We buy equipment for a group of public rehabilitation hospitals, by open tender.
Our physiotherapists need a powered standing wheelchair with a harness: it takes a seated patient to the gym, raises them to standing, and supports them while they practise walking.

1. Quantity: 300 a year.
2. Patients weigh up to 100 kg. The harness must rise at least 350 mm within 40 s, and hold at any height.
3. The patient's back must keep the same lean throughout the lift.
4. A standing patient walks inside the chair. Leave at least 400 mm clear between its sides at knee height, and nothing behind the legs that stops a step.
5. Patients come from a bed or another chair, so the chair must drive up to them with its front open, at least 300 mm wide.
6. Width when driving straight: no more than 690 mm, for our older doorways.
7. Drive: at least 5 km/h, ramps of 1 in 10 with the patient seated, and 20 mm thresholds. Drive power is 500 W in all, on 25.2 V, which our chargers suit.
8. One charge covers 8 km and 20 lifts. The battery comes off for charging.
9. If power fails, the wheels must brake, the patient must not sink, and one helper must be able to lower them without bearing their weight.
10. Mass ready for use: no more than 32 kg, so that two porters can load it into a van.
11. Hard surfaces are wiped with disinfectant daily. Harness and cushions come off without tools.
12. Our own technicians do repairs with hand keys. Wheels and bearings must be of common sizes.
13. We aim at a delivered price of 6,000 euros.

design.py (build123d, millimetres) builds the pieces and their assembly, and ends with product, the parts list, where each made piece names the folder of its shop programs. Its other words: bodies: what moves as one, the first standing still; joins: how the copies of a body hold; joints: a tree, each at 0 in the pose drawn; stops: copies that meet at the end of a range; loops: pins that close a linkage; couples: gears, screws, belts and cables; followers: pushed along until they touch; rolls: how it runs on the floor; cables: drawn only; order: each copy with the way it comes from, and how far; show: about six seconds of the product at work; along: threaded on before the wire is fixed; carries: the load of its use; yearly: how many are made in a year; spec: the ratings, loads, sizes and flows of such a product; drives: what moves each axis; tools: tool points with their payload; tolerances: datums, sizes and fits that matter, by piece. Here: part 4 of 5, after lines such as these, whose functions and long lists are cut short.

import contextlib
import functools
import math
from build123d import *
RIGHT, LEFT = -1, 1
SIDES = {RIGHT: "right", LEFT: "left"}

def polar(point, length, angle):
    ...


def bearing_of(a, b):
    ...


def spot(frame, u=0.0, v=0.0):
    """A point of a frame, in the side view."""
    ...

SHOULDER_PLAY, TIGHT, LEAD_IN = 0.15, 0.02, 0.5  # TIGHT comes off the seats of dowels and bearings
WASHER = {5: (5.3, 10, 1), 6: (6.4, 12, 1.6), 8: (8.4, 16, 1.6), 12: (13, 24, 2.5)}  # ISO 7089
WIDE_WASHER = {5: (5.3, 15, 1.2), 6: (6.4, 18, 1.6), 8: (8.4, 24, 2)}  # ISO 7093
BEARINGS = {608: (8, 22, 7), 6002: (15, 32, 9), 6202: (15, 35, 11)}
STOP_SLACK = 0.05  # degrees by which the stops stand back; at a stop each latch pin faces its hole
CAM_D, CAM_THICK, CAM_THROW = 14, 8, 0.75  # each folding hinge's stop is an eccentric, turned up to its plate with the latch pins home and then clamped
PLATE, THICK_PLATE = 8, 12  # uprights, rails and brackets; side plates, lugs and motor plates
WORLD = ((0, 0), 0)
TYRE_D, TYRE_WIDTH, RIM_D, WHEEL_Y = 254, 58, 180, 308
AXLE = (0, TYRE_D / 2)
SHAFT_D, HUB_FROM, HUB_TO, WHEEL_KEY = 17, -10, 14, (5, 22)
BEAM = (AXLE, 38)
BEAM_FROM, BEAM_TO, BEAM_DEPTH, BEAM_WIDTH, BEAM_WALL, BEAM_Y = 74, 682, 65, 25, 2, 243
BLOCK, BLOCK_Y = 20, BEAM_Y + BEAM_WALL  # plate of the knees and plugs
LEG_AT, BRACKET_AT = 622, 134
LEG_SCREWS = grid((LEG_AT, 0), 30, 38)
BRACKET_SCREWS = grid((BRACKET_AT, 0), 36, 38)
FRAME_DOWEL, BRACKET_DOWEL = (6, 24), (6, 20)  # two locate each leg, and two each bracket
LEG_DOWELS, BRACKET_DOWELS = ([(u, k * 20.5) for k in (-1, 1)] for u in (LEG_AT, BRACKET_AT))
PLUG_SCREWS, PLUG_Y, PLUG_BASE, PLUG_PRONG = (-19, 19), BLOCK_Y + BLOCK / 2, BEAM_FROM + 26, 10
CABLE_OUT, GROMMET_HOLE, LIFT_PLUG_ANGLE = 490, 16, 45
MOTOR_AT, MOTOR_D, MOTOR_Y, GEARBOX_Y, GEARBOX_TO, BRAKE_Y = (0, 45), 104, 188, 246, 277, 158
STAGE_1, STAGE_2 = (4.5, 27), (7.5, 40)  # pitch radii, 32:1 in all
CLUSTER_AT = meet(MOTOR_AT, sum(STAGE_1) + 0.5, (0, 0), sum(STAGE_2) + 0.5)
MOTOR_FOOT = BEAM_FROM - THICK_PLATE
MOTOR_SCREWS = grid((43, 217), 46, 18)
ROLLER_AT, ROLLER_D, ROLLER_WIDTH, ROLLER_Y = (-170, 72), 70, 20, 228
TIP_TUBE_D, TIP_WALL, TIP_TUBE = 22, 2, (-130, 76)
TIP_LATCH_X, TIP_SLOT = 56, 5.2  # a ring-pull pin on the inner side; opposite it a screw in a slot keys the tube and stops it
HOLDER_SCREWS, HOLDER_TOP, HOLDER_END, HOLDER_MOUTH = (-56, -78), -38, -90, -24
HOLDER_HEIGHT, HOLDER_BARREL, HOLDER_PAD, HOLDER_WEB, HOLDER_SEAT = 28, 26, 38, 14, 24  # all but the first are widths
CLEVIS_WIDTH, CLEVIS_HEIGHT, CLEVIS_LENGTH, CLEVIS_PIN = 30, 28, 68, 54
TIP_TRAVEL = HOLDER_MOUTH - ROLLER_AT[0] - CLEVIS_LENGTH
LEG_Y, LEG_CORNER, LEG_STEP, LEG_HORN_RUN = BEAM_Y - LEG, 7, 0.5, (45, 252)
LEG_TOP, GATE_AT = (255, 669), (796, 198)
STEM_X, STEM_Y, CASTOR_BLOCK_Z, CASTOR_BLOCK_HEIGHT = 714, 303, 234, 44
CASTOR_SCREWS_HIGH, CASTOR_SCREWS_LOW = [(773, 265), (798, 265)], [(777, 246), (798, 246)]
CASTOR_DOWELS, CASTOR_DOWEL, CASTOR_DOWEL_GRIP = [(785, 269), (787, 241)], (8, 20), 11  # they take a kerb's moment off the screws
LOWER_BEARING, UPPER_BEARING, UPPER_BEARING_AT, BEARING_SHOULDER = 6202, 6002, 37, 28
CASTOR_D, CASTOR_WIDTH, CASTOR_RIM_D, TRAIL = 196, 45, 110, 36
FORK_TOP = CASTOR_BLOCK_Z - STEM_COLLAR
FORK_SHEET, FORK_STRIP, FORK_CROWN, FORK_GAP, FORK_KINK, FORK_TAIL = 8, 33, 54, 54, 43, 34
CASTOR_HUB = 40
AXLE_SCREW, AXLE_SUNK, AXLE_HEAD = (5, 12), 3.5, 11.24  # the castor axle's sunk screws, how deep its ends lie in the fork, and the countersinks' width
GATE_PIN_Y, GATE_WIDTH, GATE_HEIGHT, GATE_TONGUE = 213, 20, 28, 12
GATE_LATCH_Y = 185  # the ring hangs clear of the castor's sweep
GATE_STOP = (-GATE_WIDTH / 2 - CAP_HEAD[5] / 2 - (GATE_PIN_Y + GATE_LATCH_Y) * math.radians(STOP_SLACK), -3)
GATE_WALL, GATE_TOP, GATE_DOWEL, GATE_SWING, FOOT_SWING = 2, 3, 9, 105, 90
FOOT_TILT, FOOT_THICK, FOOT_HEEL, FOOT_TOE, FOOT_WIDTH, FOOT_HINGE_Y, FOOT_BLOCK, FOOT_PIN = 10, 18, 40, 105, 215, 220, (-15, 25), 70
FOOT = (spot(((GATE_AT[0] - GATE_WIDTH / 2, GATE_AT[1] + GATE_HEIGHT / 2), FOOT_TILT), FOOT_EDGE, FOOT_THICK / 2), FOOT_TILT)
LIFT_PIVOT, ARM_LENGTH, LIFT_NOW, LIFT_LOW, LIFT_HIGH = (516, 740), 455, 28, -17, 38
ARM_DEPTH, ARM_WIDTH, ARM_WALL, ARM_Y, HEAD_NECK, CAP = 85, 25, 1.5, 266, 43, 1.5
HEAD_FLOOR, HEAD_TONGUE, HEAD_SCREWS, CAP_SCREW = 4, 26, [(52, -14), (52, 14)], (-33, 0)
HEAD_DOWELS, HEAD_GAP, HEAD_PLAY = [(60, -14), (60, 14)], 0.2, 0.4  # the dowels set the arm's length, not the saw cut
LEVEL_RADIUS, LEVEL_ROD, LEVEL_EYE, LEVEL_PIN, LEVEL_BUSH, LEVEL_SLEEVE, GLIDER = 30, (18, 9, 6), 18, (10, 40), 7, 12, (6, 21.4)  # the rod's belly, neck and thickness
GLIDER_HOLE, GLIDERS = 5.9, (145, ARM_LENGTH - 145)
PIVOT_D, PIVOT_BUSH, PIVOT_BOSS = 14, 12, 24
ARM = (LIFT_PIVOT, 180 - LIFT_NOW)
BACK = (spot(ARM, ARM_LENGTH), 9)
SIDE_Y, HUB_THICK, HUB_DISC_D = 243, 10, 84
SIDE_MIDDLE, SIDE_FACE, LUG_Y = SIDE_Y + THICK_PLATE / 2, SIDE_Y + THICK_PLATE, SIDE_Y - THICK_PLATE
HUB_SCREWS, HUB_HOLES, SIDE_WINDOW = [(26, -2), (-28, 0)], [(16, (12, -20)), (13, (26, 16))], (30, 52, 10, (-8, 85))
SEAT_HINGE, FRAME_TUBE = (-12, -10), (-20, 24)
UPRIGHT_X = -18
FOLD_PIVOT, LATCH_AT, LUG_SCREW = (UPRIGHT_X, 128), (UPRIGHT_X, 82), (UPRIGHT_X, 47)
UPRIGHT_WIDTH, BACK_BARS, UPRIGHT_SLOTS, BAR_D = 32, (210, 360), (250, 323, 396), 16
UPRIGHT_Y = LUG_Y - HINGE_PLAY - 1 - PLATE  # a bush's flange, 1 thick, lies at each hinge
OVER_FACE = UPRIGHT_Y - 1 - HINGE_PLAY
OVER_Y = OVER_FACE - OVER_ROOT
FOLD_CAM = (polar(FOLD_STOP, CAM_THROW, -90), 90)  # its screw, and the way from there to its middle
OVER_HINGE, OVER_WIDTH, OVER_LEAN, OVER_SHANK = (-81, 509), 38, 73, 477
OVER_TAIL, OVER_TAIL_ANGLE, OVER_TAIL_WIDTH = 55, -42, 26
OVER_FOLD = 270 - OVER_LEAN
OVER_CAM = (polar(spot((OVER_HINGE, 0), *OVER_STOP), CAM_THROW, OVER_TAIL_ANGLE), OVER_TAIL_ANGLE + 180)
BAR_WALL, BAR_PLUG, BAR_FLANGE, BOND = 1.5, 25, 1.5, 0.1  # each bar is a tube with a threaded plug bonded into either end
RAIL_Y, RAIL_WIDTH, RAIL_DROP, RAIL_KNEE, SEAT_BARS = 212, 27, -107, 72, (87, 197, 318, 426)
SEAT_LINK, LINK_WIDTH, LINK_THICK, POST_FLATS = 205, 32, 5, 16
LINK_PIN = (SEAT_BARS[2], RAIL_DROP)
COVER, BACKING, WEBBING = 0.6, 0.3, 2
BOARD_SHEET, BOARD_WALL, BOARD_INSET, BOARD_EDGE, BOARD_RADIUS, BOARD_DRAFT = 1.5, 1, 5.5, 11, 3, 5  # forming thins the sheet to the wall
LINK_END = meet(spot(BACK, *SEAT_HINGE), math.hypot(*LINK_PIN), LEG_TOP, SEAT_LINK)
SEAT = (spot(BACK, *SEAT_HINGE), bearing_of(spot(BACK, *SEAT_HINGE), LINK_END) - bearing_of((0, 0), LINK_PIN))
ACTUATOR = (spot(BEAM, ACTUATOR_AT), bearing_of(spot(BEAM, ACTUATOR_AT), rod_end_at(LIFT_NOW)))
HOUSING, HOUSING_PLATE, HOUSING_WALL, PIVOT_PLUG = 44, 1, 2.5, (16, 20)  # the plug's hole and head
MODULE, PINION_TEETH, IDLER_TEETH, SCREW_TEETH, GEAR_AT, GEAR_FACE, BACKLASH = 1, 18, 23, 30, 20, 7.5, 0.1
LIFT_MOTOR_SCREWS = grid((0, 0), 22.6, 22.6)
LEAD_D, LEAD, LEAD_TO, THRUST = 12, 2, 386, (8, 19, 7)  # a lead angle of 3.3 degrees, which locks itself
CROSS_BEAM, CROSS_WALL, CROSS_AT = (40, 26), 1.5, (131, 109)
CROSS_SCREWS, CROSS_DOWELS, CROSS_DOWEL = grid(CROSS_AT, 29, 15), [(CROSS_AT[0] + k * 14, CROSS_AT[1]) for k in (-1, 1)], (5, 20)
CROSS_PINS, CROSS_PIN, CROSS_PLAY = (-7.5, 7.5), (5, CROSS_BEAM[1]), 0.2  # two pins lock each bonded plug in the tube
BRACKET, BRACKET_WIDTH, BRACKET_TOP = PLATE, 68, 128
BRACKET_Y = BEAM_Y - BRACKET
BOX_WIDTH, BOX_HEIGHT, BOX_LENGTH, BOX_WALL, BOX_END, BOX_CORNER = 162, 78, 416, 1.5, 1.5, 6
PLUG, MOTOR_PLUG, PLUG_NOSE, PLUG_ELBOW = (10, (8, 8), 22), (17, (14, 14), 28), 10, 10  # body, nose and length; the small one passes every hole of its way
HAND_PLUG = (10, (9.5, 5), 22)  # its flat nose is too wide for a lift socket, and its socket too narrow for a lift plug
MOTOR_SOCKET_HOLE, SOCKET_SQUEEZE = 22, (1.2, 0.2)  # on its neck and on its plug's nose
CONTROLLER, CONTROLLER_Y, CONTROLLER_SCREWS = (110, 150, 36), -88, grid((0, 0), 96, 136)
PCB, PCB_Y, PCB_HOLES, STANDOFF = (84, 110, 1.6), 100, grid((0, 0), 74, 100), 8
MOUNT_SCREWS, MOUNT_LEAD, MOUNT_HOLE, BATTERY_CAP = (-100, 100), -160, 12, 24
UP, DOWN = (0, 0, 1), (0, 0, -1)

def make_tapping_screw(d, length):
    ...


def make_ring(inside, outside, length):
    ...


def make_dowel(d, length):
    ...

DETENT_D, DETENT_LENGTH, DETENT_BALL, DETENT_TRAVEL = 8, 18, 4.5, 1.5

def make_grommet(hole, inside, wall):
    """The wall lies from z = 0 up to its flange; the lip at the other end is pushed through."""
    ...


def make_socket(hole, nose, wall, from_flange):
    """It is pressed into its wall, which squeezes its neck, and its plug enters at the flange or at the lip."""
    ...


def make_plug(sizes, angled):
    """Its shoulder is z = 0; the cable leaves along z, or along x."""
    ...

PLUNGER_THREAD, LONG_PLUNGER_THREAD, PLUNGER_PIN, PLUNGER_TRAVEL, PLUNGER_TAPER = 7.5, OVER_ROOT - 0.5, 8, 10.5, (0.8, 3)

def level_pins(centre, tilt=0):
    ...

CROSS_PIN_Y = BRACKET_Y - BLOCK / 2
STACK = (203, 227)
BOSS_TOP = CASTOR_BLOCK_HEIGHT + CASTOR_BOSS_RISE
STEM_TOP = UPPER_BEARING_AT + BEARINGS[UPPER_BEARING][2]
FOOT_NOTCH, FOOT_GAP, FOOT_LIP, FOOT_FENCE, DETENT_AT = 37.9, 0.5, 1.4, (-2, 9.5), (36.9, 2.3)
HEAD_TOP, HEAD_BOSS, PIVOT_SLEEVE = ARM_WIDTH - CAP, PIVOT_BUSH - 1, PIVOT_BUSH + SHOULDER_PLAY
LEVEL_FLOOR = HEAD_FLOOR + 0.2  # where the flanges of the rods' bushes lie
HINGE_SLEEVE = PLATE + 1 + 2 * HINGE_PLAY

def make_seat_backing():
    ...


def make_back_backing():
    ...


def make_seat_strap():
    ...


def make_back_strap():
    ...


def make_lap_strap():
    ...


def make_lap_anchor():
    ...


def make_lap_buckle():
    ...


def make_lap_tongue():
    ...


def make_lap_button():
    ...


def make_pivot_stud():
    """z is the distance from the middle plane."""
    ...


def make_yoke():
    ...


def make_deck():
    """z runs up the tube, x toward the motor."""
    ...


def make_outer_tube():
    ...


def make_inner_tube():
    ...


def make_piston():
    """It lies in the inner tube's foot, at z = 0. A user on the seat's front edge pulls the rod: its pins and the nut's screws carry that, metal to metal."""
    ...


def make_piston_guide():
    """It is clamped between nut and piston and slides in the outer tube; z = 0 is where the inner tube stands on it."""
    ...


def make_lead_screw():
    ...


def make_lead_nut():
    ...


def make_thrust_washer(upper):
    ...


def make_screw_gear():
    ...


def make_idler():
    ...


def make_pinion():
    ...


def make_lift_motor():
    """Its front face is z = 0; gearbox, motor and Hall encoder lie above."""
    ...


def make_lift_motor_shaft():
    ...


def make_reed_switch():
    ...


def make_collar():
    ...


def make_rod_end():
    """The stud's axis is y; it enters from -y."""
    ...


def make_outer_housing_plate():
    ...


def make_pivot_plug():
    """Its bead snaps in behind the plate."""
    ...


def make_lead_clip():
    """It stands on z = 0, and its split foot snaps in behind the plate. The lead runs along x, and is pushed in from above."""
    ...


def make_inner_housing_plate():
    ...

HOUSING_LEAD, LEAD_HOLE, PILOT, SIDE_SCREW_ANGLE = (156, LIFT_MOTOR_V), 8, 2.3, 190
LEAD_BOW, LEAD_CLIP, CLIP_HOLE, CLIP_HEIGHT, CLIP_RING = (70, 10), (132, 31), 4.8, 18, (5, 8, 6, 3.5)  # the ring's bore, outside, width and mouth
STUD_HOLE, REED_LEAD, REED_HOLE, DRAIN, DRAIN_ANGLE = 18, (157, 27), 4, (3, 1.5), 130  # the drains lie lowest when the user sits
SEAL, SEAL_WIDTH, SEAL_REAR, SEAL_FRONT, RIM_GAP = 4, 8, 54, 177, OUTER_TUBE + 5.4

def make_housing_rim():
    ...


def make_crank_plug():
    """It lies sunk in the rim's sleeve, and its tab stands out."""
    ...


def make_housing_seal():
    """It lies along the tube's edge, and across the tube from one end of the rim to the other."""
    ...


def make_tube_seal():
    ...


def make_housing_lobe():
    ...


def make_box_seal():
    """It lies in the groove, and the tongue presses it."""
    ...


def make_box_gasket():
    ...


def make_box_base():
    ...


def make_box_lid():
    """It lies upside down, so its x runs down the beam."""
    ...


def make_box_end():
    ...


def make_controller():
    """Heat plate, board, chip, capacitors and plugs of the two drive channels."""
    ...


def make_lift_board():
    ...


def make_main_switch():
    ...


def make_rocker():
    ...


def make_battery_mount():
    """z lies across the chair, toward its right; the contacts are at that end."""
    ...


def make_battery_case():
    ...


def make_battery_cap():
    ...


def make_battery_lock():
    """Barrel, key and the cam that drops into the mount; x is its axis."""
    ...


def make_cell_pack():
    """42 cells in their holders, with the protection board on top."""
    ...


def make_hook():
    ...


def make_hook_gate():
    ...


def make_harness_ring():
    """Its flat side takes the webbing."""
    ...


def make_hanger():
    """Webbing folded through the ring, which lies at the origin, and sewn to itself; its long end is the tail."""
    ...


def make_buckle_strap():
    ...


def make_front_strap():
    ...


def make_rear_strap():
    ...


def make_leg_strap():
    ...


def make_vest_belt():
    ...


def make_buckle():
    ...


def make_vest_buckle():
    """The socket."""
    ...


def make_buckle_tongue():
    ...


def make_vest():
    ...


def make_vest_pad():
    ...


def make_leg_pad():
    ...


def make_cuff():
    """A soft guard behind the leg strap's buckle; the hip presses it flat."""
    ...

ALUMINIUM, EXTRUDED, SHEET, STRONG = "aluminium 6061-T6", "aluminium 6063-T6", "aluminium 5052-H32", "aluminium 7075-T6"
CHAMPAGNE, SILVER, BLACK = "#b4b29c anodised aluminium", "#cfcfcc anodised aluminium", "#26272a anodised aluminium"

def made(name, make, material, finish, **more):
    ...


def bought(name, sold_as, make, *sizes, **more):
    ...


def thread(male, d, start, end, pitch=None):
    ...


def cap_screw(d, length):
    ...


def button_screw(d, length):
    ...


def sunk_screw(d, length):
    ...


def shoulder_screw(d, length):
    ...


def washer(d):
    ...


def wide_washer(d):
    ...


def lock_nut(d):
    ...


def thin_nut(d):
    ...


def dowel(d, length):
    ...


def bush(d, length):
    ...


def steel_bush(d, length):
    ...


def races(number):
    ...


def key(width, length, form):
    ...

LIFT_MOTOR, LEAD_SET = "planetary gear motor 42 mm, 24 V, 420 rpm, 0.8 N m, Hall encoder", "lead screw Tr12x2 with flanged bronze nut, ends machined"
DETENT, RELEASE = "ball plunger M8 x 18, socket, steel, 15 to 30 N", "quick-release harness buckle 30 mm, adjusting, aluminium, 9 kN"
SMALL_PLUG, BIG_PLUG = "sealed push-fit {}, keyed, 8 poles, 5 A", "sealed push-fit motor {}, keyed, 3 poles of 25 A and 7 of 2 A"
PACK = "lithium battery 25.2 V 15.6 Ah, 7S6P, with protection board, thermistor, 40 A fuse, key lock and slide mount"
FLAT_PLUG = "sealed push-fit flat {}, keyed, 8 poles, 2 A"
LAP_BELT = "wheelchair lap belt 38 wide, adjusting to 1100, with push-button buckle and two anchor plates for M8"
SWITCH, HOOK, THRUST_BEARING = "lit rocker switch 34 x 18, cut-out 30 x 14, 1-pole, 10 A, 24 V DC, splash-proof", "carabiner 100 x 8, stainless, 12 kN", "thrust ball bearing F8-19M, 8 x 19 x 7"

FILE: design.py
made("Seat backing", make_seat_backing, "fabric", "black fabric")
made("Back backing", make_back_backing, "fabric", "black fabric")
made("Seat strap", make_seat_strap, "fabric", "black fabric")
made("Back strap", make_back_strap, "fabric", "black fabric")
bought("Lap anchor", LAP_BELT, make_lap_anchor, material="steel", finish="blackened steel", grams=17)
bought("Lap strap", LAP_BELT, make_lap_strap, material="fabric", finish="black fabric", grams=25)
bought("Lap buckle", LAP_BELT, make_lap_buckle, material="PA6-GF30 on a steel frame", finish="black plastic", grams=48)
bought("Lap tongue", LAP_BELT, make_lap_tongue, material="steel", finish="chrome", grams=16)
bought("Lap button", LAP_BELT, make_lap_button, material="ABS", finish="red plastic", grams=2)
made("Pivot stud", make_pivot_stud, "steel C45", "zinc steel")
made("Yoke", make_yoke, ALUMINIUM, "aluminium")
made("Deck", make_deck, ALUMINIUM, "aluminium")
made("Outer tube", make_outer_tube, EXTRUDED, "#bfbea8 anodised aluminium")
made("Inner tube", make_inner_tube, EXTRUDED, "#c6c5b2 anodised aluminium")
made("Piston", make_piston, ALUMINIUM, "aluminium")
made("Piston guide", make_piston_guide, "acetal (POM)", "white plastic")
bought("Lead screw", LEAD_SET, make_lead_screw, material="steel C45", finish="steel", grams=245,
       threads=[thread(True, 6, (0, 0, GEAR_AT - 5), (0, 0, GEAR_AT)), thread(False, 5, (0, 0, LEAD_TO), (0, 0, LEAD_TO - 12))])
bought("Lead nut", LEAD_SET, make_lead_nut, material="bronze", finish="bronze", grams=58)
bought("Thrust seat", THRUST_BEARING, make_thrust_washer, False, material="bearing steel", finish="steel", grams=3)
bought("Thrust race", THRUST_BEARING, make_thrust_washer, True, material="bearing steel", finish="steel", grams=5)
made("Screw gear", make_screw_gear, "steel C45", "steel")
made("Idler", make_idler, "phosphor bronze", "bronze")
made("Pinion", make_pinion, "steel C45", "steel")
bought("Lift motor", LIFT_MOTOR, make_lift_motor, material="steel and zinc", finish="steel", grams=630, threads=[thread(False, 4, (*at, 0), (*at, 8)) for at in LIFT_MOTOR_SCREWS])
bought("Lift motor shaft", LIFT_MOTOR, make_lift_motor_shaft, material="steel C45", finish="steel", grams=12)
for name in ("Home switch", "Limit switch"):
    bought(name, "reed switch 24 x 10 x 4, normally closed, with leads", make_reed_switch, material="ABS", finish="black plastic", grams=3)
bought("Magnet", "MAGNET 6x3", make_dowel, 6, 3)
made("Collar", make_collar, "PA12", "#2a2b2e plastic")
made("Rod end", make_rod_end, ALUMINIUM, BLACK)
made("Inner housing plate", make_inner_housing_plate, SHEET, BLACK)
made("Outer housing plate", make_outer_housing_plate, SHEET, BLACK)
bought("Pivot plug", "snap-in hole plug 16, flat head 20", make_pivot_plug, material="LDPE", finish="black plastic")
made("Housing rim", make_housing_rim, "ABS", "#2a2b2e plastic")
made("Housing lobe", make_housing_lobe, "ABS", "#2a2b2e plastic")
bought("Crank plug", "pull-tab plug for a hole of 10", make_crank_plug, material="rubber", finish="red rubber")
made("Housing seal", make_housing_seal, "foam", "black foam")
made("Tube seal", make_tube_seal, "foam", "black foam")
made("Box base", make_box_base, EXTRUDED, "#bdbdbd anodised aluminium")
made("Box lid", make_box_lid, EXTRUDED, "#bdbdbd anodised aluminium")
made("Box end", make_box_end, SHEET, "#b4b4b4 anodised aluminium")
made("Box gasket", make_box_gasket, "rubber", "black rubber")
bought("Box seal", "EPDM sponge strip 1.8 x 2, cut to length", make_box_seal, material="rubber", finish="black rubber")
bought("Drive controller", "two-channel brushless wheelchair controller 24 V 40 A, with main relay and brake outputs", make_controller, material="aluminium plate, glass-epoxy board", finish="green", grams=330,
       threads=[thread(False, 4, (*at, 0), (*at, 6)) for at in CONTROLLER_SCREWS])
made("Lift board", make_lift_board, "FR4", "green")
bought("Standoff", f"STANDOFF M3x{STANDOFF}", make_ring, 3, 4.2, STANDOFF)
bought("Main switch", SWITCH, make_main_switch, material="pa66", finish="black plastic", grams=10)
bought("Rocker", SWITCH, make_rocker, material="pc", finish="red plastic", grams=2)
bought("Battery mount", PACK, make_battery_mount, material="ABS", finish="#b9b9b4 plastic", grams=110, threads=[thread(False, 5, (0, 0, -y), (0, 10, -y)) for y in MOUNT_SCREWS])
bought("Battery case", PACK, make_battery_case, material="ABS", finish="#55565a plastic", grams=270)
bought("Battery cap", PACK, make_battery_cap, material="ABS", finish="#2a2b2e plastic", grams=35)
bought("Battery lock", PACK, make_battery_lock, material="zinc", finish="black plastic", grams=25)
bought("Cell pack", PACK, make_cell_pack, material="lithium cells", finish="blue plastic", grams=1950)
bought("Grommet", "push-in grommet 16 x 12 x 2", make_grommet, GROMMET_HOLE, 12, BEAM_WALL, material="rubber", finish="black rubber")
bought("Lead grommet", "push-in grommet 12 x 8 x 1.5", make_grommet, MOUNT_HOLE, 8, BOX_WALL, material="rubber", finish="black rubber")
bought("Box socket", SMALL_PLUG.format("panel socket for a wall of 1.5"), make_socket, GROMMET_HOLE, PLUG[1], BOX_WALL, False, material="rubber", finish="black rubber")
bought("Hand socket", FLAT_PLUG.format("panel socket for a wall of 1.5"), make_socket, GROMMET_HOLE, HAND_PLUG[1], BOX_WALL, False, material="rubber", finish="black rubber")
bought("Beam socket", SMALL_PLUG.format("panel socket for a wall of 2"), make_socket, GROMMET_HOLE, PLUG[1], BEAM_WALL, True, material="rubber", finish="black rubber")
bought("Motor socket", BIG_PLUG.format("socket"), make_socket, MOTOR_SOCKET_HOLE, MOTOR_PLUG[1], BOX_WALL, False, material="rubber", finish="black rubber")
bought("Straight plug", SMALL_PLUG.format("plug"), make_plug, PLUG, False, material="pa66", finish="black plastic")
bought("Hand plug", FLAT_PLUG.format("plug"), make_plug, HAND_PLUG, False, material="pa66", finish="black plastic")
bought("Angled plug", SMALL_PLUG.format("angled plug"), make_plug, PLUG, True, material="pa66", finish="black plastic")
bought("Motor plug", BIG_PLUG.format("angled plug"), make_plug, MOTOR_PLUG, True, material="pa66", finish="black plastic")
bought("Small grommet", "push-in grommet 8 x 5 x 1", make_grommet, LEAD_HOLE, 5, HOUSING_PLATE, material="rubber", finish="black rubber")
bought("Reed grommet", "push-in grommet 4 x 2 x 1", make_grommet, REED_HOLE, 2.1, HOUSING_PLATE, material="rubber", finish="black rubber")
bought("Lead clip", "snap-in stand-off cable clip 5, 18 high, for a hole of 4.8 in a wall of 1", make_lead_clip, material="pa66", finish="black plastic")
bought("Socket tapping screw", "TAPPING 2.9x9.5", make_tapping_screw, 2.9, 9.5)
bought("Hook", HOOK, make_hook, material="stainless steel", finish="stainless steel", grams=62)
bought("Hook gate", HOOK, make_hook_gate, material="stainless steel", finish="stainless steel", grams=18)
bought("Harness ring", "welded D-ring 5 mm, stainless", make_harness_ring, material="stainless steel", finish="stainless steel")
bought("Buckle", "ladder buckle 30 mm, aluminium, 9 kN", make_buckle, material="aluminium", finish="#3c3d40 anodised aluminium")
bought("Vest buckle", RELEASE, make_vest_buckle, material="aluminium", finish="#3c3d40 anodised aluminium")
bought("Buckle tongue", RELEASE, make_buckle_tongue, material="aluminium", finish="#3c3d40 anodised aluminium")
made("Hanger", make_hanger, "fabric", "#2c2d2f fabric")
for name, make in (("Buckle strap", make_buckle_strap), ("Front strap", make_front_strap), ("Rear strap", make_rear_strap), ("Leg strap", make_leg_strap), ("Vest belt", make_vest_belt), ("Vest", make_vest), ("Cuff", make_cuff)):
    made(name, make, "fabric", "#141416 fabric")
made("Vest pad", make_vest_pad, "foam", "#141416 foam")
made("Leg pad", make_leg_pad, "foam", "#141416 foam")


# ---------------------------------------------------------------- places

def in_space(point, y):
    return [point[0], y, point[1]]


def way(angle):
    return in_space(polar((0, 0), 1, angle), 0)


def flat(side, frame, y, thick=0.0):
    """A plate that lies in a frame, from y outward."""
    return Location(Plane(in_space(frame[0], side * y + thick * (side == LEFT)), x_dir=way(frame[1]), z_dir=(0, -1, 0)))


def outward(side, point, y, angle=0.0):
    return Location(Plane(in_space(point, side * y), x_dir=way(angle), z_dir=(0, side, 0)))


def inward(side, point, y, angle=0.0):
    return Location(Plane(in_space(point, side * y), x_dir=way(angle), z_dir=(0, -side, 0)))


def along(frame, y, u=0.0, v=0.0):
    """z runs along the frame's u, x along its v."""
    return Location(Plane(in_space(spot(frame, u, v), y), x_dir=way(frame[1] + 90), z_dir=way(frame[1])))


def upon(frame, y, u=0.0, v=0.0):
    """x runs along the frame's u, z along its v."""
    return Location(Plane(in_space(spot(frame, u, v), y), x_dir=way(frame[1]), z_dir=way(frame[1] + 90)))


OVER = Rot(180, 0, 0)


def lift(z):
    return Pos(0, 0, z)


def axis_of(place):
    return [round(v, 6) for v in Plane(place).z_dir]


# ---------------------------------------------------------------- the chair, in the order in which it is put together

places, bodies, joins, joints, loops, couples, stops, order = {}, {}, [], [], [], [], [], []
bench = [order]


def fit(name, place, body):
    places.setdefault(name, []).append(place)
    copy = f"{name}-{len(places[name])}"
    bodies.setdefault(body, []).append(copy)
    return copy


def handed(name, side):
    return name if side == RIGHT else f"Left {name.lower()}"


def step(copies, **how):
    bench[-1].append({"put": list(copies), **how})


def put(name, place, body="frame", come=None, travel=60, **how):
    """Fits one copy, or several alike in one step; they come along their own z unless told otherwise."""
    many = place if isinstance(place, list) else [place]
    copies = [fit(name, p, body) for p in many]
    straight = {} if how.keys() & {"path", "in_place", "along"} else {"from": list(come or axis_of(many[0])), "travel": travel}
    step(copies, **straight, **how)
    return copies if isinstance(place, list) else copies[0]


@contextlib.contextmanager
def group(name, come, travel):
    bench.append([])
    yield
    steps = bench.pop()
    bench[-1] += [{"group": name, "steps": steps}, {"put": [f"@{name}"], "from": list(come), "travel": travel}]


def join(a, b, how):
    joins.append([a, b, how])


def lock(screw, seat):
    join(screw, seat, "glue")


def hinge(name, on, at, axis=(0, 1, 0), moves=None, **more):
    joints.append({"name": name, "type": "hinge", "on": on, "moves": moves or name, "at": list(at), "axis": list(axis), **more})


def close_loop(a, b, at):
    loops.append({"between": [a, b], "at": list(at), "axis": [0, 1, 0]})


def press_bushes(host, d, length, body, *seats, kind=bush):
    for seat in seats:
        join(put(kind(d, length), seat, body, travel=length + 2), host, "press")


def press_bearing(number, place, host, outer_body, inner_body, come):
    rings = [fit(name, place, body) for name, body in zip(races(number), (outer_body, inner_body))]
    step(rings, **{"from": list(come), "travel": 30})
    join(rings[0], host, "press")
    return rings


def press_level_pins(side, centre, body):
    for pin in put("Level pin", [outward(side, at, BLOCK_Y) for at in level_pins(centre)], body, travel=25):
        join(pin, mates[side, body], "press")


def put_pivot(place, sleeve, high, length, seat, body):
    """A sleeve, clamped by a screw under a washer that is wider than the bush's bore."""
    put(sleeve, place, body, travel=20)
    put(wide_washer(8), place * lift(high), body)
    lock(put(button_screw(8, length), place * lift(high + WIDE_WASHER[8][2]), body), seat)


def press_dowels(sizes, host, seats, body="frame"):
    """Each is driven in until its end is flush with its seat."""
    for pin in put(dowel(*sizes), [seat * lift(-sizes[1]) for seat in seats], body, travel=sizes[1] + 2):
        join(pin, host, "press")


def lock_all(screws, seat):
    for screw in screws:
        lock(screw, seat)


def put_socket(name, place, wall):
    socket = put(name, place, travel=15)
    join(socket, wall, "press")
    return socket


def plug_in(name, place, socket, body="frame", **how):
    join(put(name, place, body, travel=PLUG_NOSE + 2, **how), socket, "press")


def put_grommet(place):
    return put("Grommet", place, travel=10)


def put_plunger(name, place, body, kind="Plunger"):
    copies = [fit(f"{kind} body", place, body), fit(f"{kind} pin", place, name)]
    step(copies, **{"from": axis_of(place), "travel": 25 if kind == "Plunger" else 32})
    joints.append({"name": name, "type": "slide", "on": body, "moves": name, "at": list(place.position), "axis": axis_of(place), "range": [0, PLUNGER_TRAVEL], "holds_by": copies})
    return copies


def build_cross_beam():
    """A jig holds both plugs by their dowel holes while the glue sets; the pins' holes are then drilled and reamed through tube and plug together."""
    frame = (spot(BEAM, *CROSS_AT), BEAM[1])
    tube = put("Cross beam", flat(RIGHT, frame, 0))
    for side in SIDES:
        mates[side, "cross plug"] = plug = put("Cross plug", flat(side, frame, BRACKET_Y - BLOCK, BLOCK), come=(0, side, 0))
        join(plug, tube, "glue")
        press_dowels(CROSS_PIN, plug, [upon(frame, side * CROSS_PIN_Y, u, CROSS_BEAM[1] / 2) for u in CROSS_PINS])


def build_side(side):
    word, out, back = SIDES[side], (0, side, 0), way(BEAM[1] + 180)
    with group(f"{word} side", out, 60):
        beam = put(f"{word.title()} beam", flat(side, BEAM, BEAM_Y))
        put_grommet(outward(side, spot(BEAM, BRACKET_AT), BEAM_Y + BEAM_WALL) * OVER)
        mates[side, "socket"] = put_socket("Beam socket", outward(side, spot(BEAM, CABLE_OUT), BEAM_Y + BEAM_WIDTH - BEAM_WALL), beam)
        plug = put("Beam plug", outward(side, AXLE, BLOCK_Y, BEAM[1]), come=back, travel=100)
        put("Box bracket", flat(side, BEAM, BRACKET_Y, BRACKET), come=(0, -side, 0))
        press_dowels(BRACKET_DOWEL, plug, [inward(side, spot(BEAM, *at), BRACKET_Y) for at in BRACKET_DOWELS])
        put(button_screw(6, 20), [inward(side, spot(BEAM, *at), BRACKET_Y) for at in BRACKET_SCREWS])
        mates[side, "frame"] = put(handed("Knee", side), flat(side, WORLD, BLOCK_Y), come=way(BEAM[1]), travel=100)
        press_level_pins(side, LIFT_PIVOT, "frame")
        mates[side, "leg"] = put(handed("Leg", side), flat(side, WORLD, LEG_Y), come=(0, -side, 0))
        press_dowels(FRAME_DOWEL, mates[side, "frame"], [inward(side, spot(BEAM, *at), LEG_Y) for at in LEG_DOWELS])
        lock_all(put(button_screw(6, 25), [inward(side, spot(BEAM, *at), LEG_Y) for at in LEG_SCREWS]), mates[side, "frame"])
        mates[side, "stud"] = put("Pivot stud", outward(side, ACTUATOR[0], 0))
        put(wide_washer(8), inward(side, ACTUATOR[0], BEAM_Y))
        lock(put(button_screw(8, 16), inward(side, ACTUATOR[0], BEAM_Y - WIDE_WASHER[8][2])), mates[side, "stud"])
        put("Motor plate", along(BEAM, 0, MOTOR_FOOT) if side == RIGHT else along(BEAM, 0, BEAM_FROM) * OVER, come=back)
        put(cap_screw(8, 30), [along(BEAM, side * PLUG_Y, MOTOR_FOOT, v) * OVER for v in PLUG_SCREWS])
        build_drive(side)
        build_anti_tip(side)
        build_wheel(side)
    press_dowels(CROSS_DOWEL, mates[side, "cross plug"], [outward(side, spot(BEAM, *at), BEAM_Y) for at in CROSS_DOWELS])
    put(button_screw(5, 25), [outward(side, spot(BEAM, *at), BEAM_Y) for at in CROSS_SCREWS])

def build_anti_tip(side):
    word, y = SIDES[side], side * ROLLER_Y
    body, catch, latch_at = f"{word} anti-tip", f"{word} tip latch", (TIP_LATCH_X, ROLLER_AT[1])
    holder = put(handed("Tip holder", side), flat(side, WORLD, ROLLER_Y), come=way(BEAM[1] - 90), travel=70)
    put(cap_screw(8, 25), [along(BEAM, y, BEAM_FROM, v) for v in HOLDER_SCREWS])
    with group(f"{word} anti-tip unit", (-1, 0, 0), 110):
        clevis = put("Tip clevis", flat(RIGHT, (ROLLER_AT, 0), -y), body)
        tube = put("Tip tube", outward(side, (0, ROLLER_AT[1]), ROLLER_Y), body, (1, 0, 0))
        join(put("Tube plug", along((ROLLER_AT, 0), y, TIP_TUBE[1] - ROLLER_AT[0]), body), tube, "press")
        join(put(dowel(4, CLEVIS_HEIGHT), Pos(ROLLER_AT[0] + CLEVIS_PIN, y, ROLLER_AT[1] - CLEVIS_HEIGHT / 2), body), clevis, "press")
        put("Roller", outward(side, ROLLER_AT, ROLLER_Y), f"{word} roller", (-1, 0, 0))
        put(shoulder_screw(8, CLEVIS_WIDTH), inward(side, ROLLER_AT, ROLLER_Y + CLEVIS_WIDTH / 2 + SHOULDER_PLAY), body)
        put(lock_nut(6), outward(side, ROLLER_AT, ROLLER_Y + CLEVIS_WIDTH / 2 + SHOULDER_PLAY), body)
    stop = put(cap_screw(5, 12), outward(side, latch_at, ROLLER_Y + HOLDER_PAD / 2), travel=15)
    lock(stop, holder)
    latch = put_plunger(catch, inward(side, latch_at, ROLLER_Y - HOLDER_PAD / 2), "frame")
    joints.append({"name": body, "type": "slide", "on": "frame", "moves": body, "at": in_space(latch_at, y), "axis": [-1, 0, 0], "range": [-TIP_TRAVEL, 0],
                   "after": {catch: PLUNGER_TRAVEL}, "holds_by": [latch[1], tube]})
    stops.extend([{"joint": body, "at": -TIP_TRAVEL, "between": [clevis, holder]}, {"joint": body, "at": 0, "between": [tube, stop]}])
    hinge(f"{word} roller", body, in_space(ROLLER_AT, y))


def build_drive(side):
    word = SIDES[side]
    wheel, motor, cluster = f"{word} wheel", spot(BEAM, *MOTOR_AT), spot(BEAM, *CLUSTER_AT)
    shaft = outward(side, AXLE, 0, 180)
    parts = [fit(f"{word.title()} gearmotor case", flat(side, BEAM, 0), "frame"), fit("Stator", outward(side, motor, 0), "frame"), fit("Windings", outward(side, motor, 0), "frame"),
             fit("Rotor", outward(side, motor, 0), f"{word} rotor"), fit("Gear cluster", outward(side, cluster, 0), f"{word} cluster"), fit("Output shaft", shaft, wheel),
             fit("Brake", outward(side, motor, 0, 0 if side == RIGHT else 180), "frame"),
             *[fit("Rotor bearing", outward(side, motor, y), "frame") for y in (MOTOR_Y + 1, GEARBOX_Y - 10)],
             *[fit("Output bearing", outward(side, AXLE, y), "frame") for y in (GEARBOX_Y - 7, GEARBOX_TO + 2)]]
    step(parts, **{"from": way(BEAM[1] + 180), "travel": 40})
    put(cap_screw(6, 25), [along(BEAM, side * y, BEAM_FROM, v) for v, y in MOTOR_SCREWS], travel=28)
    mates[side, "shaft"] = parts[5]
    hinge(wheel, "frame", in_space(AXLE, side * WHEEL_Y))
    hinge(f"{word} cluster", "frame", in_space(cluster, side * GEARBOX_Y))
    hinge(f"{word} rotor", "frame", in_space(motor, side * STACK[0]))
    couples.append({"follows": f"{word} cluster", "drive": wheel, "ratio": -STAGE_2[1] / STAGE_2[0], "between": [parts[4], parts[5]], "unit": True})
    couples.append({"follows": f"{word} rotor", "drive": f"{word} cluster", "ratio": -STAGE_1[1] / STAGE_1[0], "between": [parts[3], parts[4]], "unit": True})
    drives.append({"joint": wheel, "by": [parts[1], parts[3]], "rated": 17, "peak": 40, "speed": 750, "brake": True})


def build_wheel(side):
    wheel, shaft = f"{SIDES[side]} wheel", outward(side, AXLE, 0, 180)
    seat = shaft * Plane.YZ.location * Pos(0, WHEEL_Y + HUB_FROM + 1, SHAFT_D / 2 - 3)
    put(key(*WHEEL_KEY, "B"), seat, wheel, travel=8)
    rim = [fit(name, shaft * lift(WHEEL_Y), wheel) for name in ("Wheel rim", "Drive tyre")]
    step(rim, **{"from": [0, side, 0], "travel": 80})
    put(washer(12), shaft * lift(WHEEL_Y + HUB_TO), wheel)
    lock(put(thin_nut(12), shaft * lift(WHEEL_Y + HUB_TO + WASHER[12][2]), wheel), mates[side, "shaft"])
    join(put("Hub cap", shaft * lift(WHEEL_Y + TYRE_WIDTH / 2 + 1), wheel), rim[0], "press")


def build_castor(side):
    word, width = SIDES[side], BEARINGS[608][2]
    swivel, wheel, stem = f"{word} swivel", f"{word} castor", Pos(STEM_X, side * STEM_Y, 0)
    axle, base = (STEM_X + TRAIL, CASTOR_D / 2), stem * lift(CASTOR_BLOCK_Z)
    hub = outward(side, axle, STEM_Y, 0 if side == RIGHT else 60)
    with group(f"{word} castor unit", (0, side, 0), 60):
        mates[side, "castor block"] = block = put(f"{word.title()} castor block", base)
        press_dowels(CASTOR_DOWEL, block, [inward(side, at, BEAM_Y + CASTOR_DOWEL_GRIP - CASTOR_DOWEL[1]) for at in CASTOR_DOWELS])
        press_bearing(LOWER_BEARING, base, block, "frame", swivel, DOWN)
        put("Stem spacer", base * lift(BEARINGS[LOWER_BEARING][2]), swivel)
        press_bearing(UPPER_BEARING, base * lift(UPPER_BEARING_AT), block, "frame", swivel, UP)
        with group(f"{word} fork", DOWN, 60):
            put("Fork", stem * lift(FORK_TOP), swivel)
            spindle = put("Stem", stem * lift(FORK_TOP), swivel)
            put(washer(12), stem * lift(FORK_TOP - FORK_SHEET) * OVER, swivel, travel=22)
            put(lock_nut(12), stem * lift(FORK_TOP - FORK_SHEET - WASHER[12][2]) * OVER, swivel, travel=20)
            with group(f"{word} castor wheel", DOWN, 150):
                parts = [fit("Castor rim", hub, wheel), fit("Castor tyre", hub, wheel), fit("Castor trim", hub, wheel), fit("Castor trim", hub * OVER, wheel)]
                step(parts)
                press_bearing(608, hub * lift(-CASTOR_HUB / 2), parts[0], wheel, swivel, (0, -side, 0))
                put("Inner spacer", hub * lift(width - CASTOR_HUB / 2), swivel)
                press_bearing(608, hub * lift(CASTOR_HUB / 2 - width), parts[0], wheel, swivel, (0, side, 0))
                for turn in (hub, hub * OVER):
                    put("Outer spacer", turn * lift(CASTOR_HUB / 2), swivel)
            pin = put("Castor axle", hub, swivel, travel=75)
            for turn in (hub, hub * OVER):
                lock(put(sunk_screw(*AXLE_SCREW), turn * lift(FORK_GAP / 2 + FORK_SHEET), swivel), pin)
        put(wide_washer(6), base * lift(STEM_TOP), swivel, travel=10)
        lock(put(button_screw(6, 16), base * lift(STEM_TOP + WIDE_WASHER[6][2]), swivel), spindle)
        join(put("Stem cap", base * lift(BOSS_TOP)), block, "press")
    lock_all(put(button_screw(6, 25), [inward(side, at, LEG_Y) for at in CASTOR_SCREWS_HIGH]), block)
    hinge(swivel, "frame", [STEM_X, side * STEM_Y, CASTOR_BLOCK_Z + STEM_TOP / 2], UP)
    hinge(wheel, swivel, in_space(axle, side * STEM_Y))


def build_gate():
    place = {side: Pos(*in_space(GATE_AT, side * y)) * Rot(90 - 90 * side, 0, 0) for side, y in ((RIGHT, GATE_PIN_Y), (LEFT, GATE_LATCH_Y))}
    for side in SIDES:
        join(put(dowel(4, 14), inward(side, (GATE_AT[0], GATE_AT[1] + GATE_DOWEL), LEG_Y + 9.5)), mates[side, "leg"], "press")
    tongues = {RIGHT: put("Hinge tongue", place[RIGHT], come=(0, 1, 0))}
    with group("gate tongue with its stop", (0, -1, 0), 60):
        tongues[LEFT] = put("Gate tongue", place[LEFT])
        stop = put(cap_screw(5, 10), Pos(GATE_AT[0] + GATE_STOP[0], GATE_LATCH_Y + GATE_STOP[1], GATE_AT[1] + GATE_TONGUE / 2), travel=15)
    for side in SIDES:
        lock(put(button_screw(6, 20), outward(side, GATE_AT, BEAM_Y)), tongues[side])
    bar = put("Gate bar", Location(Plane(in_space(GATE_AT, 0), x_dir=(0, 1, 0), z_dir=(1, 0, 0))), "gate")
    press_dowels((8, GATE_HEIGHT), tongues[RIGHT], [Pos(GATE_AT[0], -GATE_PIN_Y, GATE_AT[1] - GATE_HEIGHT / 2) * OVER])
    latch = put_plunger("gate latch", Pos(GATE_AT[0], GATE_LATCH_Y, GATE_AT[1] - GATE_HEIGHT / 2) * OVER, "gate")
    hinge("gate", "frame", in_space(GATE_AT, -GATE_PIN_Y), DOWN, range=[-STOP_SLACK, GATE_SWING], after={"gate latch": PLUNGER_TRAVEL, "right foot plate": FOOT_SWING, "left foot plate": FOOT_SWING},
          holds_by=[latch[1], tongues[LEFT]])
    stops.append({"joint": "gate", "at": -STOP_SLACK, "between": [bar, stop]})


def detent_seat(side):
    return upon(FOOT, side * FOOT_HINGE_Y, DETENT_AT[1], DETENT_AT[0])


def build_foot_block(side):
    word = SIDES[side]
    with group(f"{word} foot block unit", (0, -side, 0), 60):
        mates[side, "foot"] = put(f"{word.title()} foot block", Location(Plane(in_space(FOOT[0], side * FOOT_HINGE_Y), x_dir=(0, 1, 0), z_dir=way(FOOT_TILT))))
        mates[side, "detent"] = [fit("Detent body", detent_seat(side), "frame"), fit("Detent ball", detent_seat(side), f"{word} detent")]
        step(mates[side, "detent"], **{"from": way(FOOT_TILT - 90), "travel": 50})
        lock(mates[side, "detent"][0], mates[side, "foot"])
    lock_all(put(button_screw(6, 45), [inward(side, at, LEG_Y - BLOCK) for at in CASTOR_SCREWS_LOW]), mates[side, "castor block"])


def build_foot_plate(side):
    word, y, forward = SIDES[side], side * FOOT_HINGE_Y, Vector(way(FOOT_TILT))
    name, detent, block, ball = f"{word} foot plate", f"{word} detent", mates[side, "foot"], mates[side, "detent"]
    plate = put(f"{word.title()} foot plate", upon(FOOT, y) * Rot(0, 0, 90 + 90 * side), name, way(FOOT_TILT + 90))
    shoulder = along(FOOT, y, FOOT_PIN - FOOT_HEEL + SHOULDER_PLAY)
    put(shoulder_screw(8, FOOT_PIN), shoulder * OVER, name, travel=FOOT_PIN + 12)
    put(lock_nut(6), shoulder, name, path=[list(forward * 12), list(Vector(way(FOOT_TILT - 90)) * 30)])
    hinge(name, "frame", in_space(FOOT[0], y), list(forward * -side), range=[0, FOOT_SWING], holds_by=[ball[1], plate])
    stops.append({"joint": name, "at": FOOT_SWING, "between": [plate, block]})
    joints.append({"name": detent, "type": "slide", "on": "frame", "moves": detent, "at": list(detent_seat(side).position), "axis": way(FOOT_TILT - 90), "range": [0, DETENT_TRAVEL], "holds_by": ball})
    followers.append({"joint": detent, "between": [ball[1], plate], "toward": -1})


def cushion(word, ribs, place, body):
    backing = put(f"{word} backing", place, body)
    board = put(f"{word} board", place * lift(BACKING), body)
    deck = put(f"{word} deck", place * lift(BACKING + ribs[1] + BOARD_WALL), body)
    foam = put(f"{word} foam", place * lift(BACKING), body)
    cover = put(f"{word} cover", place * lift(BACKING), body, travel=100)
    for a, b, how in ((board, backing, "glue"), (deck, board, "glue"), (foam, deck, "glue"), (cover, backing, "sew")):
        join(a, b, how)
    return cover, backing


def put_bar(name, at, half, body, plug="Bar plug"):
    """A tube and its two plugs, which are handed back."""
    with group(f"{name.lower()} {len(places.get(name, [])) + 1}", (0, 1, 0), 60):
        tube = put(name, outward(LEFT, at, 0), body)
        plugs = {side: put(plug, outward(side, at, half - BAR_FLANGE), body, travel=BAR_PLUG + 2) for side in SIDES}
    for end in plugs.values():
        join(end, tube, "glue")
    return plugs


def put_cam(side, frame, y, host, body):
    """A stop's eccentric on an inner face, and the screw that clamps it."""
    place = inward(side, spot(BACK, *frame[0]), y, BACK[1] + frame[1])
    cam = put("Stop cam", place * Pos(CAM_THROW, 0, 0), body)
    lock(put(button_screw(6, 16), place * lift(CAM_THICK), body), host)
    return cam


def build_back_frame():
    body = "back frame"
    put_bar("Frame tube", SEAT[0], SIDE_Y, body)
    rails = {}
    for side in SIDES:
        with group(f"{SIDES[side]} seat rail", (0, side, 0), 50):
            rails[side] = put("Seat rail", flat(side, SEAT, RAIL_Y, PLATE), "seat")
            press_bushes(rails[side], BAR_D, 12, "seat", outward(side, SEAT[0], RAIL_Y + PLATE))
        if side == RIGHT:
            plugs = {u: put_bar("Cross bar", spot(SEAT, u, RAIL_DROP), RAIL_Y, "seat") for u in SEAT_BARS}
        put(button_screw(8, 20), [outward(side, spot(SEAT, u, RAIL_DROP), RAIL_Y + PLATE) for u in SEAT_BARS if u != LINK_PIN[0]], "seat")
        mates[side, "post"] = put("Link post", outward(side, LINK_END, RAIL_Y + PLATE), "seat")
        lock(mates[side, "post"], plugs[LINK_PIN[0]][side])
        put("Seat spacer", outward(side, SEAT[0], RAIL_Y + PLATE + 1.2), body)
    lugs = {}
    for side in SIDES:
        with group(f"{SIDES[side]} side plate", (0, side, 0), 50):
            put(handed("Side plate", side), flat(side, BACK, SIDE_Y), body)
            lugs[side] = put("Lug", flat(side, BACK, LUG_Y, THICK_PLATE), body, (0, -side, 0))
            put(button_screw(8, 25), outward(side, spot(BACK, *LUG_SCREW), SIDE_FACE), body)
            mates[side, "fold stop"] = put_cam(side, FOLD_CAM, LUG_Y, lugs[side], body)
            mates[side, body] = put("Hub disc", flat(side, BACK, SIDE_FACE, HUB_THICK), body, (0, side, 0))
            press_level_pins(side, BACK[0], body)
            put(button_screw(8, 20), inward(side, spot(BACK, *HUB_SCREWS[1]), SIDE_Y), body)
        if side == RIGHT:
            put_bar("Frame tube", spot(BACK, *FRAME_TUBE), SIDE_Y, body)
        put(button_screw(8, 25), [outward(side, spot(BACK, *at), SIDE_FACE) for at in (SEAT_HINGE, FRAME_TUBE)], body)
    with group("backrest", way(BACK[1] + 180), 80):
        uprights = build_backrest()
    latches = {}
    for side in SIDES:
        lock(put("Top stud", outward(side, spot(BACK, *FOLD_PIVOT), 0), body), lugs[side])
        latches[side] = put_plunger(f"{SIDES[side]} back latch", inward(side, spot(BACK, *LATCH_AT), UPRIGHT_Y, BACK[1] + 90), "backrest")
    released = {f"{word} {pin}": PLUNGER_TRAVEL for pin in ("overhead pin", "back latch") for word in SIDES.values()} | {"overhead arms": OVER_FOLD}
    hinge("backrest", body, in_space(spot(BACK, *FOLD_PIVOT), 0), range=[-STOP_SLACK, 90], after=released, holds_by=[latches[RIGHT][1], lugs[RIGHT]])
    stops.extend({"joint": "backrest", "at": at, "between": [uprights[RIGHT], mates[RIGHT, "fold stop"]]} for at in (-STOP_SLACK, 90))


def build_backrest():
    body, pivot, uprights, arms, pins, stop = "backrest", spot(BACK, *OVER_HINGE), {}, {}, {}, {}
    put_bar("Back bar", spot(BACK, UPRIGHT_X, BACK_BARS[0]), UPRIGHT_Y, body)
    for side in SIDES:
        with group(f"{SIDES[side]} upright", (0, side, 0), 30):
            uprights[side] = put("Upright", flat(side, BACK, UPRIGHT_Y, PLATE), body)
            press_bushes(uprights[side], 10, 7, body, outward(side, spot(BACK, *FOLD_PIVOT), UPRIGHT_Y + PLATE))
            press_bushes(uprights[side], PIVOT_D, PLATE, body, inward(side, pivot, UPRIGHT_Y))
            stop[side] = put_cam(side, OVER_CAM, UPRIGHT_Y, uprights[side], body)
        if side == RIGHT:
            put_bar("Back bar", spot(BACK, UPRIGHT_X, BACK_BARS[1]), UPRIGHT_Y, body)
        put(button_screw(8, 20), [outward(side, spot(BACK, UPRIGHT_X, z), UPRIGHT_Y + PLATE) for z in BACK_BARS], body)
    with group("overhead frame", way(BACK[1] + 60), 120):
        plugs = put_bar("Top bar", pivot, OVER_Y, "overhead arms", "Top plug")
        join(put("Grip", outward(LEFT, pivot, 2 - OVER_Y), "overhead arms", travel=2 * OVER_Y), "Top bar-1", "press")
        for side in SIDES:
            arms[side] = put(handed("Overhead arm", side), flat(side, (pivot, BACK[1]), OVER_FACE), "overhead arms", (0, side, 0))
    for side in SIDES:
        put_pivot(outward(side, pivot, OVER_FACE), "Hinge sleeve", HINGE_SLEEVE, 45, plugs[side], "overhead arms")
        pins[side] = put_plunger(f"{SIDES[side]} overhead pin", inward(side, spot((pivot, BACK[1] + OVER_TAIL_ANGLE), OVER_TAIL), OVER_Y, BACK[1] + 90), "overhead arms", "Long plunger")  # its ring is inboard
    hinge("overhead arms", body, in_space(pivot, 0), (0, -1, 0), range=[-STOP_SLACK, OVER_FOLD], after={f"{word} overhead pin": PLUNGER_TRAVEL for word in SIDES.values()}, holds_by=[pins[RIGHT][1], uprights[RIGHT]])
    stops.extend({"joint": "overhead arms", "at": at, "between": [arms[RIGHT], stop[RIGHT]]} for at in (-STOP_SLACK, OVER_FOLD))
    return uprights


def build_arm(side):
    word, body, rods = SIDES[side], f"{SIDES[side]} arm", {"upper": 0, "lower": 1}
    ends = [outward(side, LIFT_PIVOT, ARM_Y, ARM[1]), outward(side, BACK[0], ARM_Y, ARM[1] + 180)]
    with group(f"{word} lift arm", (0, side, 0), 60):
        put("Arm tube", ends[0], body)
        for end, come in zip(ends, (ARM[1] + 180, ARM[1])):
            head = put("Arm head", end, body, way(come), 40)
            press_dowels((4, 12), head, [end * Pos(*at, 0) * OVER for at in HEAD_DOWELS], body)
            put(button_screw(4, 10), [end * Pos(*at, ARM_WIDTH) for at in HEAD_SCREWS], body)
            press_bushes(head, PIVOT_D, PIVOT_BUSH, body, end * OVER)
            for rod, k in rods.items() if end is ends[0] else ():
                with group(f"{word} {rod} level rod", way(ARM[1]), ARM_LENGTH + 20):
                    bar = put("Level rod", outward(side, level_pins(LIFT_PIVOT)[k], ARM_Y + LEVEL_FLOOR + 1, ARM[1]), f"{word} {rod} rod")
                    press_bushes(bar, LEVEL_PIN[0], LEVEL_BUSH, f"{word} {rod} rod", *[inward(side, level_pins(centre)[k], ARM_Y + LEVEL_FLOOR + 1) for centre in (LIFT_PIVOT, BACK[0])], kind=steel_bush)
                    for u in GLIDERS:
                        at = polar(level_pins(LIFT_PIVOT)[k], u, ARM[1])
                        join(put("Rod glider", outward(side, at, ARM_Y + (ARM_WIDTH - GLIDER[1]) / 2), f"{word} {rod} rod", travel=20), bar, "press")
    for end, centre, holder in zip(ends, (LIFT_PIVOT, BACK[0]), ("frame", "back frame")):
        put_pivot(end * lift(-1), "Pivot sleeve", PIVOT_SLEEVE, 25, mates[side, holder], holder)
        put("Level sleeve", [outward(side, pin, ARM_Y + LEVEL_FLOOR + LEVEL_BUSH + 0.1) for pin in level_pins(centre)], holder, travel=15)
        put("Arm cap", end * lift(HEAD_TOP), body)
        put(button_screw(3, 8), end * Pos(*CAP_SCREW, ARM_WIDTH), body)
    hinge(body, "frame", in_space(LIFT_PIVOT, side * ARM_Y))
    for rod, k in rods.items():
        y = side * (ARM_Y + LEVEL_FLOOR + LEVEL_BUSH / 2)
        hinge(f"{word} {rod} rod", "frame", in_space(level_pins(LIFT_PIVOT)[k], y))
        close_loop(f"{word} {rod} rod", "back frame", in_space(level_pins(BACK[0])[k], y))


def build_link(side):
    word, body = SIDES[side], f"{SIDES[side]} link"
    with group(f"{word} seat link", (0, side, 0), 15):
        link = put("Seat link", flat(side, (LEG_TOP, bearing_of(LEG_TOP, LINK_END)), BEAM_Y + 1, LINK_THICK), body)
        press_bushes(link, 10, 10, body, *[inward(side, at, BEAM_Y + 1) for at in (LEG_TOP, LINK_END)])
    lock(put(shoulder_screw(10, 10), outward(side, LEG_TOP, BEAM_Y)), mates[side, "leg"])
    lock(put(shoulder_screw(10, 10), outward(side, LINK_END, BEAM_Y), "seat"), mates[side, "post"])
    hinge(body, "frame", in_space(LEG_TOP, side * (BEAM_Y + 5)))
    close_loop(body, "seat", in_space(LINK_END, side * (BEAM_Y + 5)))


def lift_plug(side):
    return outward(side, spot(BEAM, CABLE_OUT), BEAM_Y + BEAM_WIDTH + 2, BEAM[1] + LIFT_PLUG_ANGLE)


CLIP = (spot(ACTUATOR, *LEAD_CLIP), ACTUATOR[1] + bearing_of(LEAD_CLIP, HOUSING_LEAD))  # it points at the lead's grommet


def put_housing_plate(side, which, y, seal_y, come):
    """A plate with its seal stuck on."""
    case = f"{SIDES[side]} actuator"
    with group(f"{SIDES[side]} {which.lower()} plate with its seal", come, 60):
        plate = put(f"{which} housing plate", flat(side, ACTUATOR, y, HOUSING_PLATE), case)
        join(put("Housing seal", flat(side, ACTUATOR, seal_y, SEAL), case, [-v for v in come], 10), plate, "glue")
    return plate
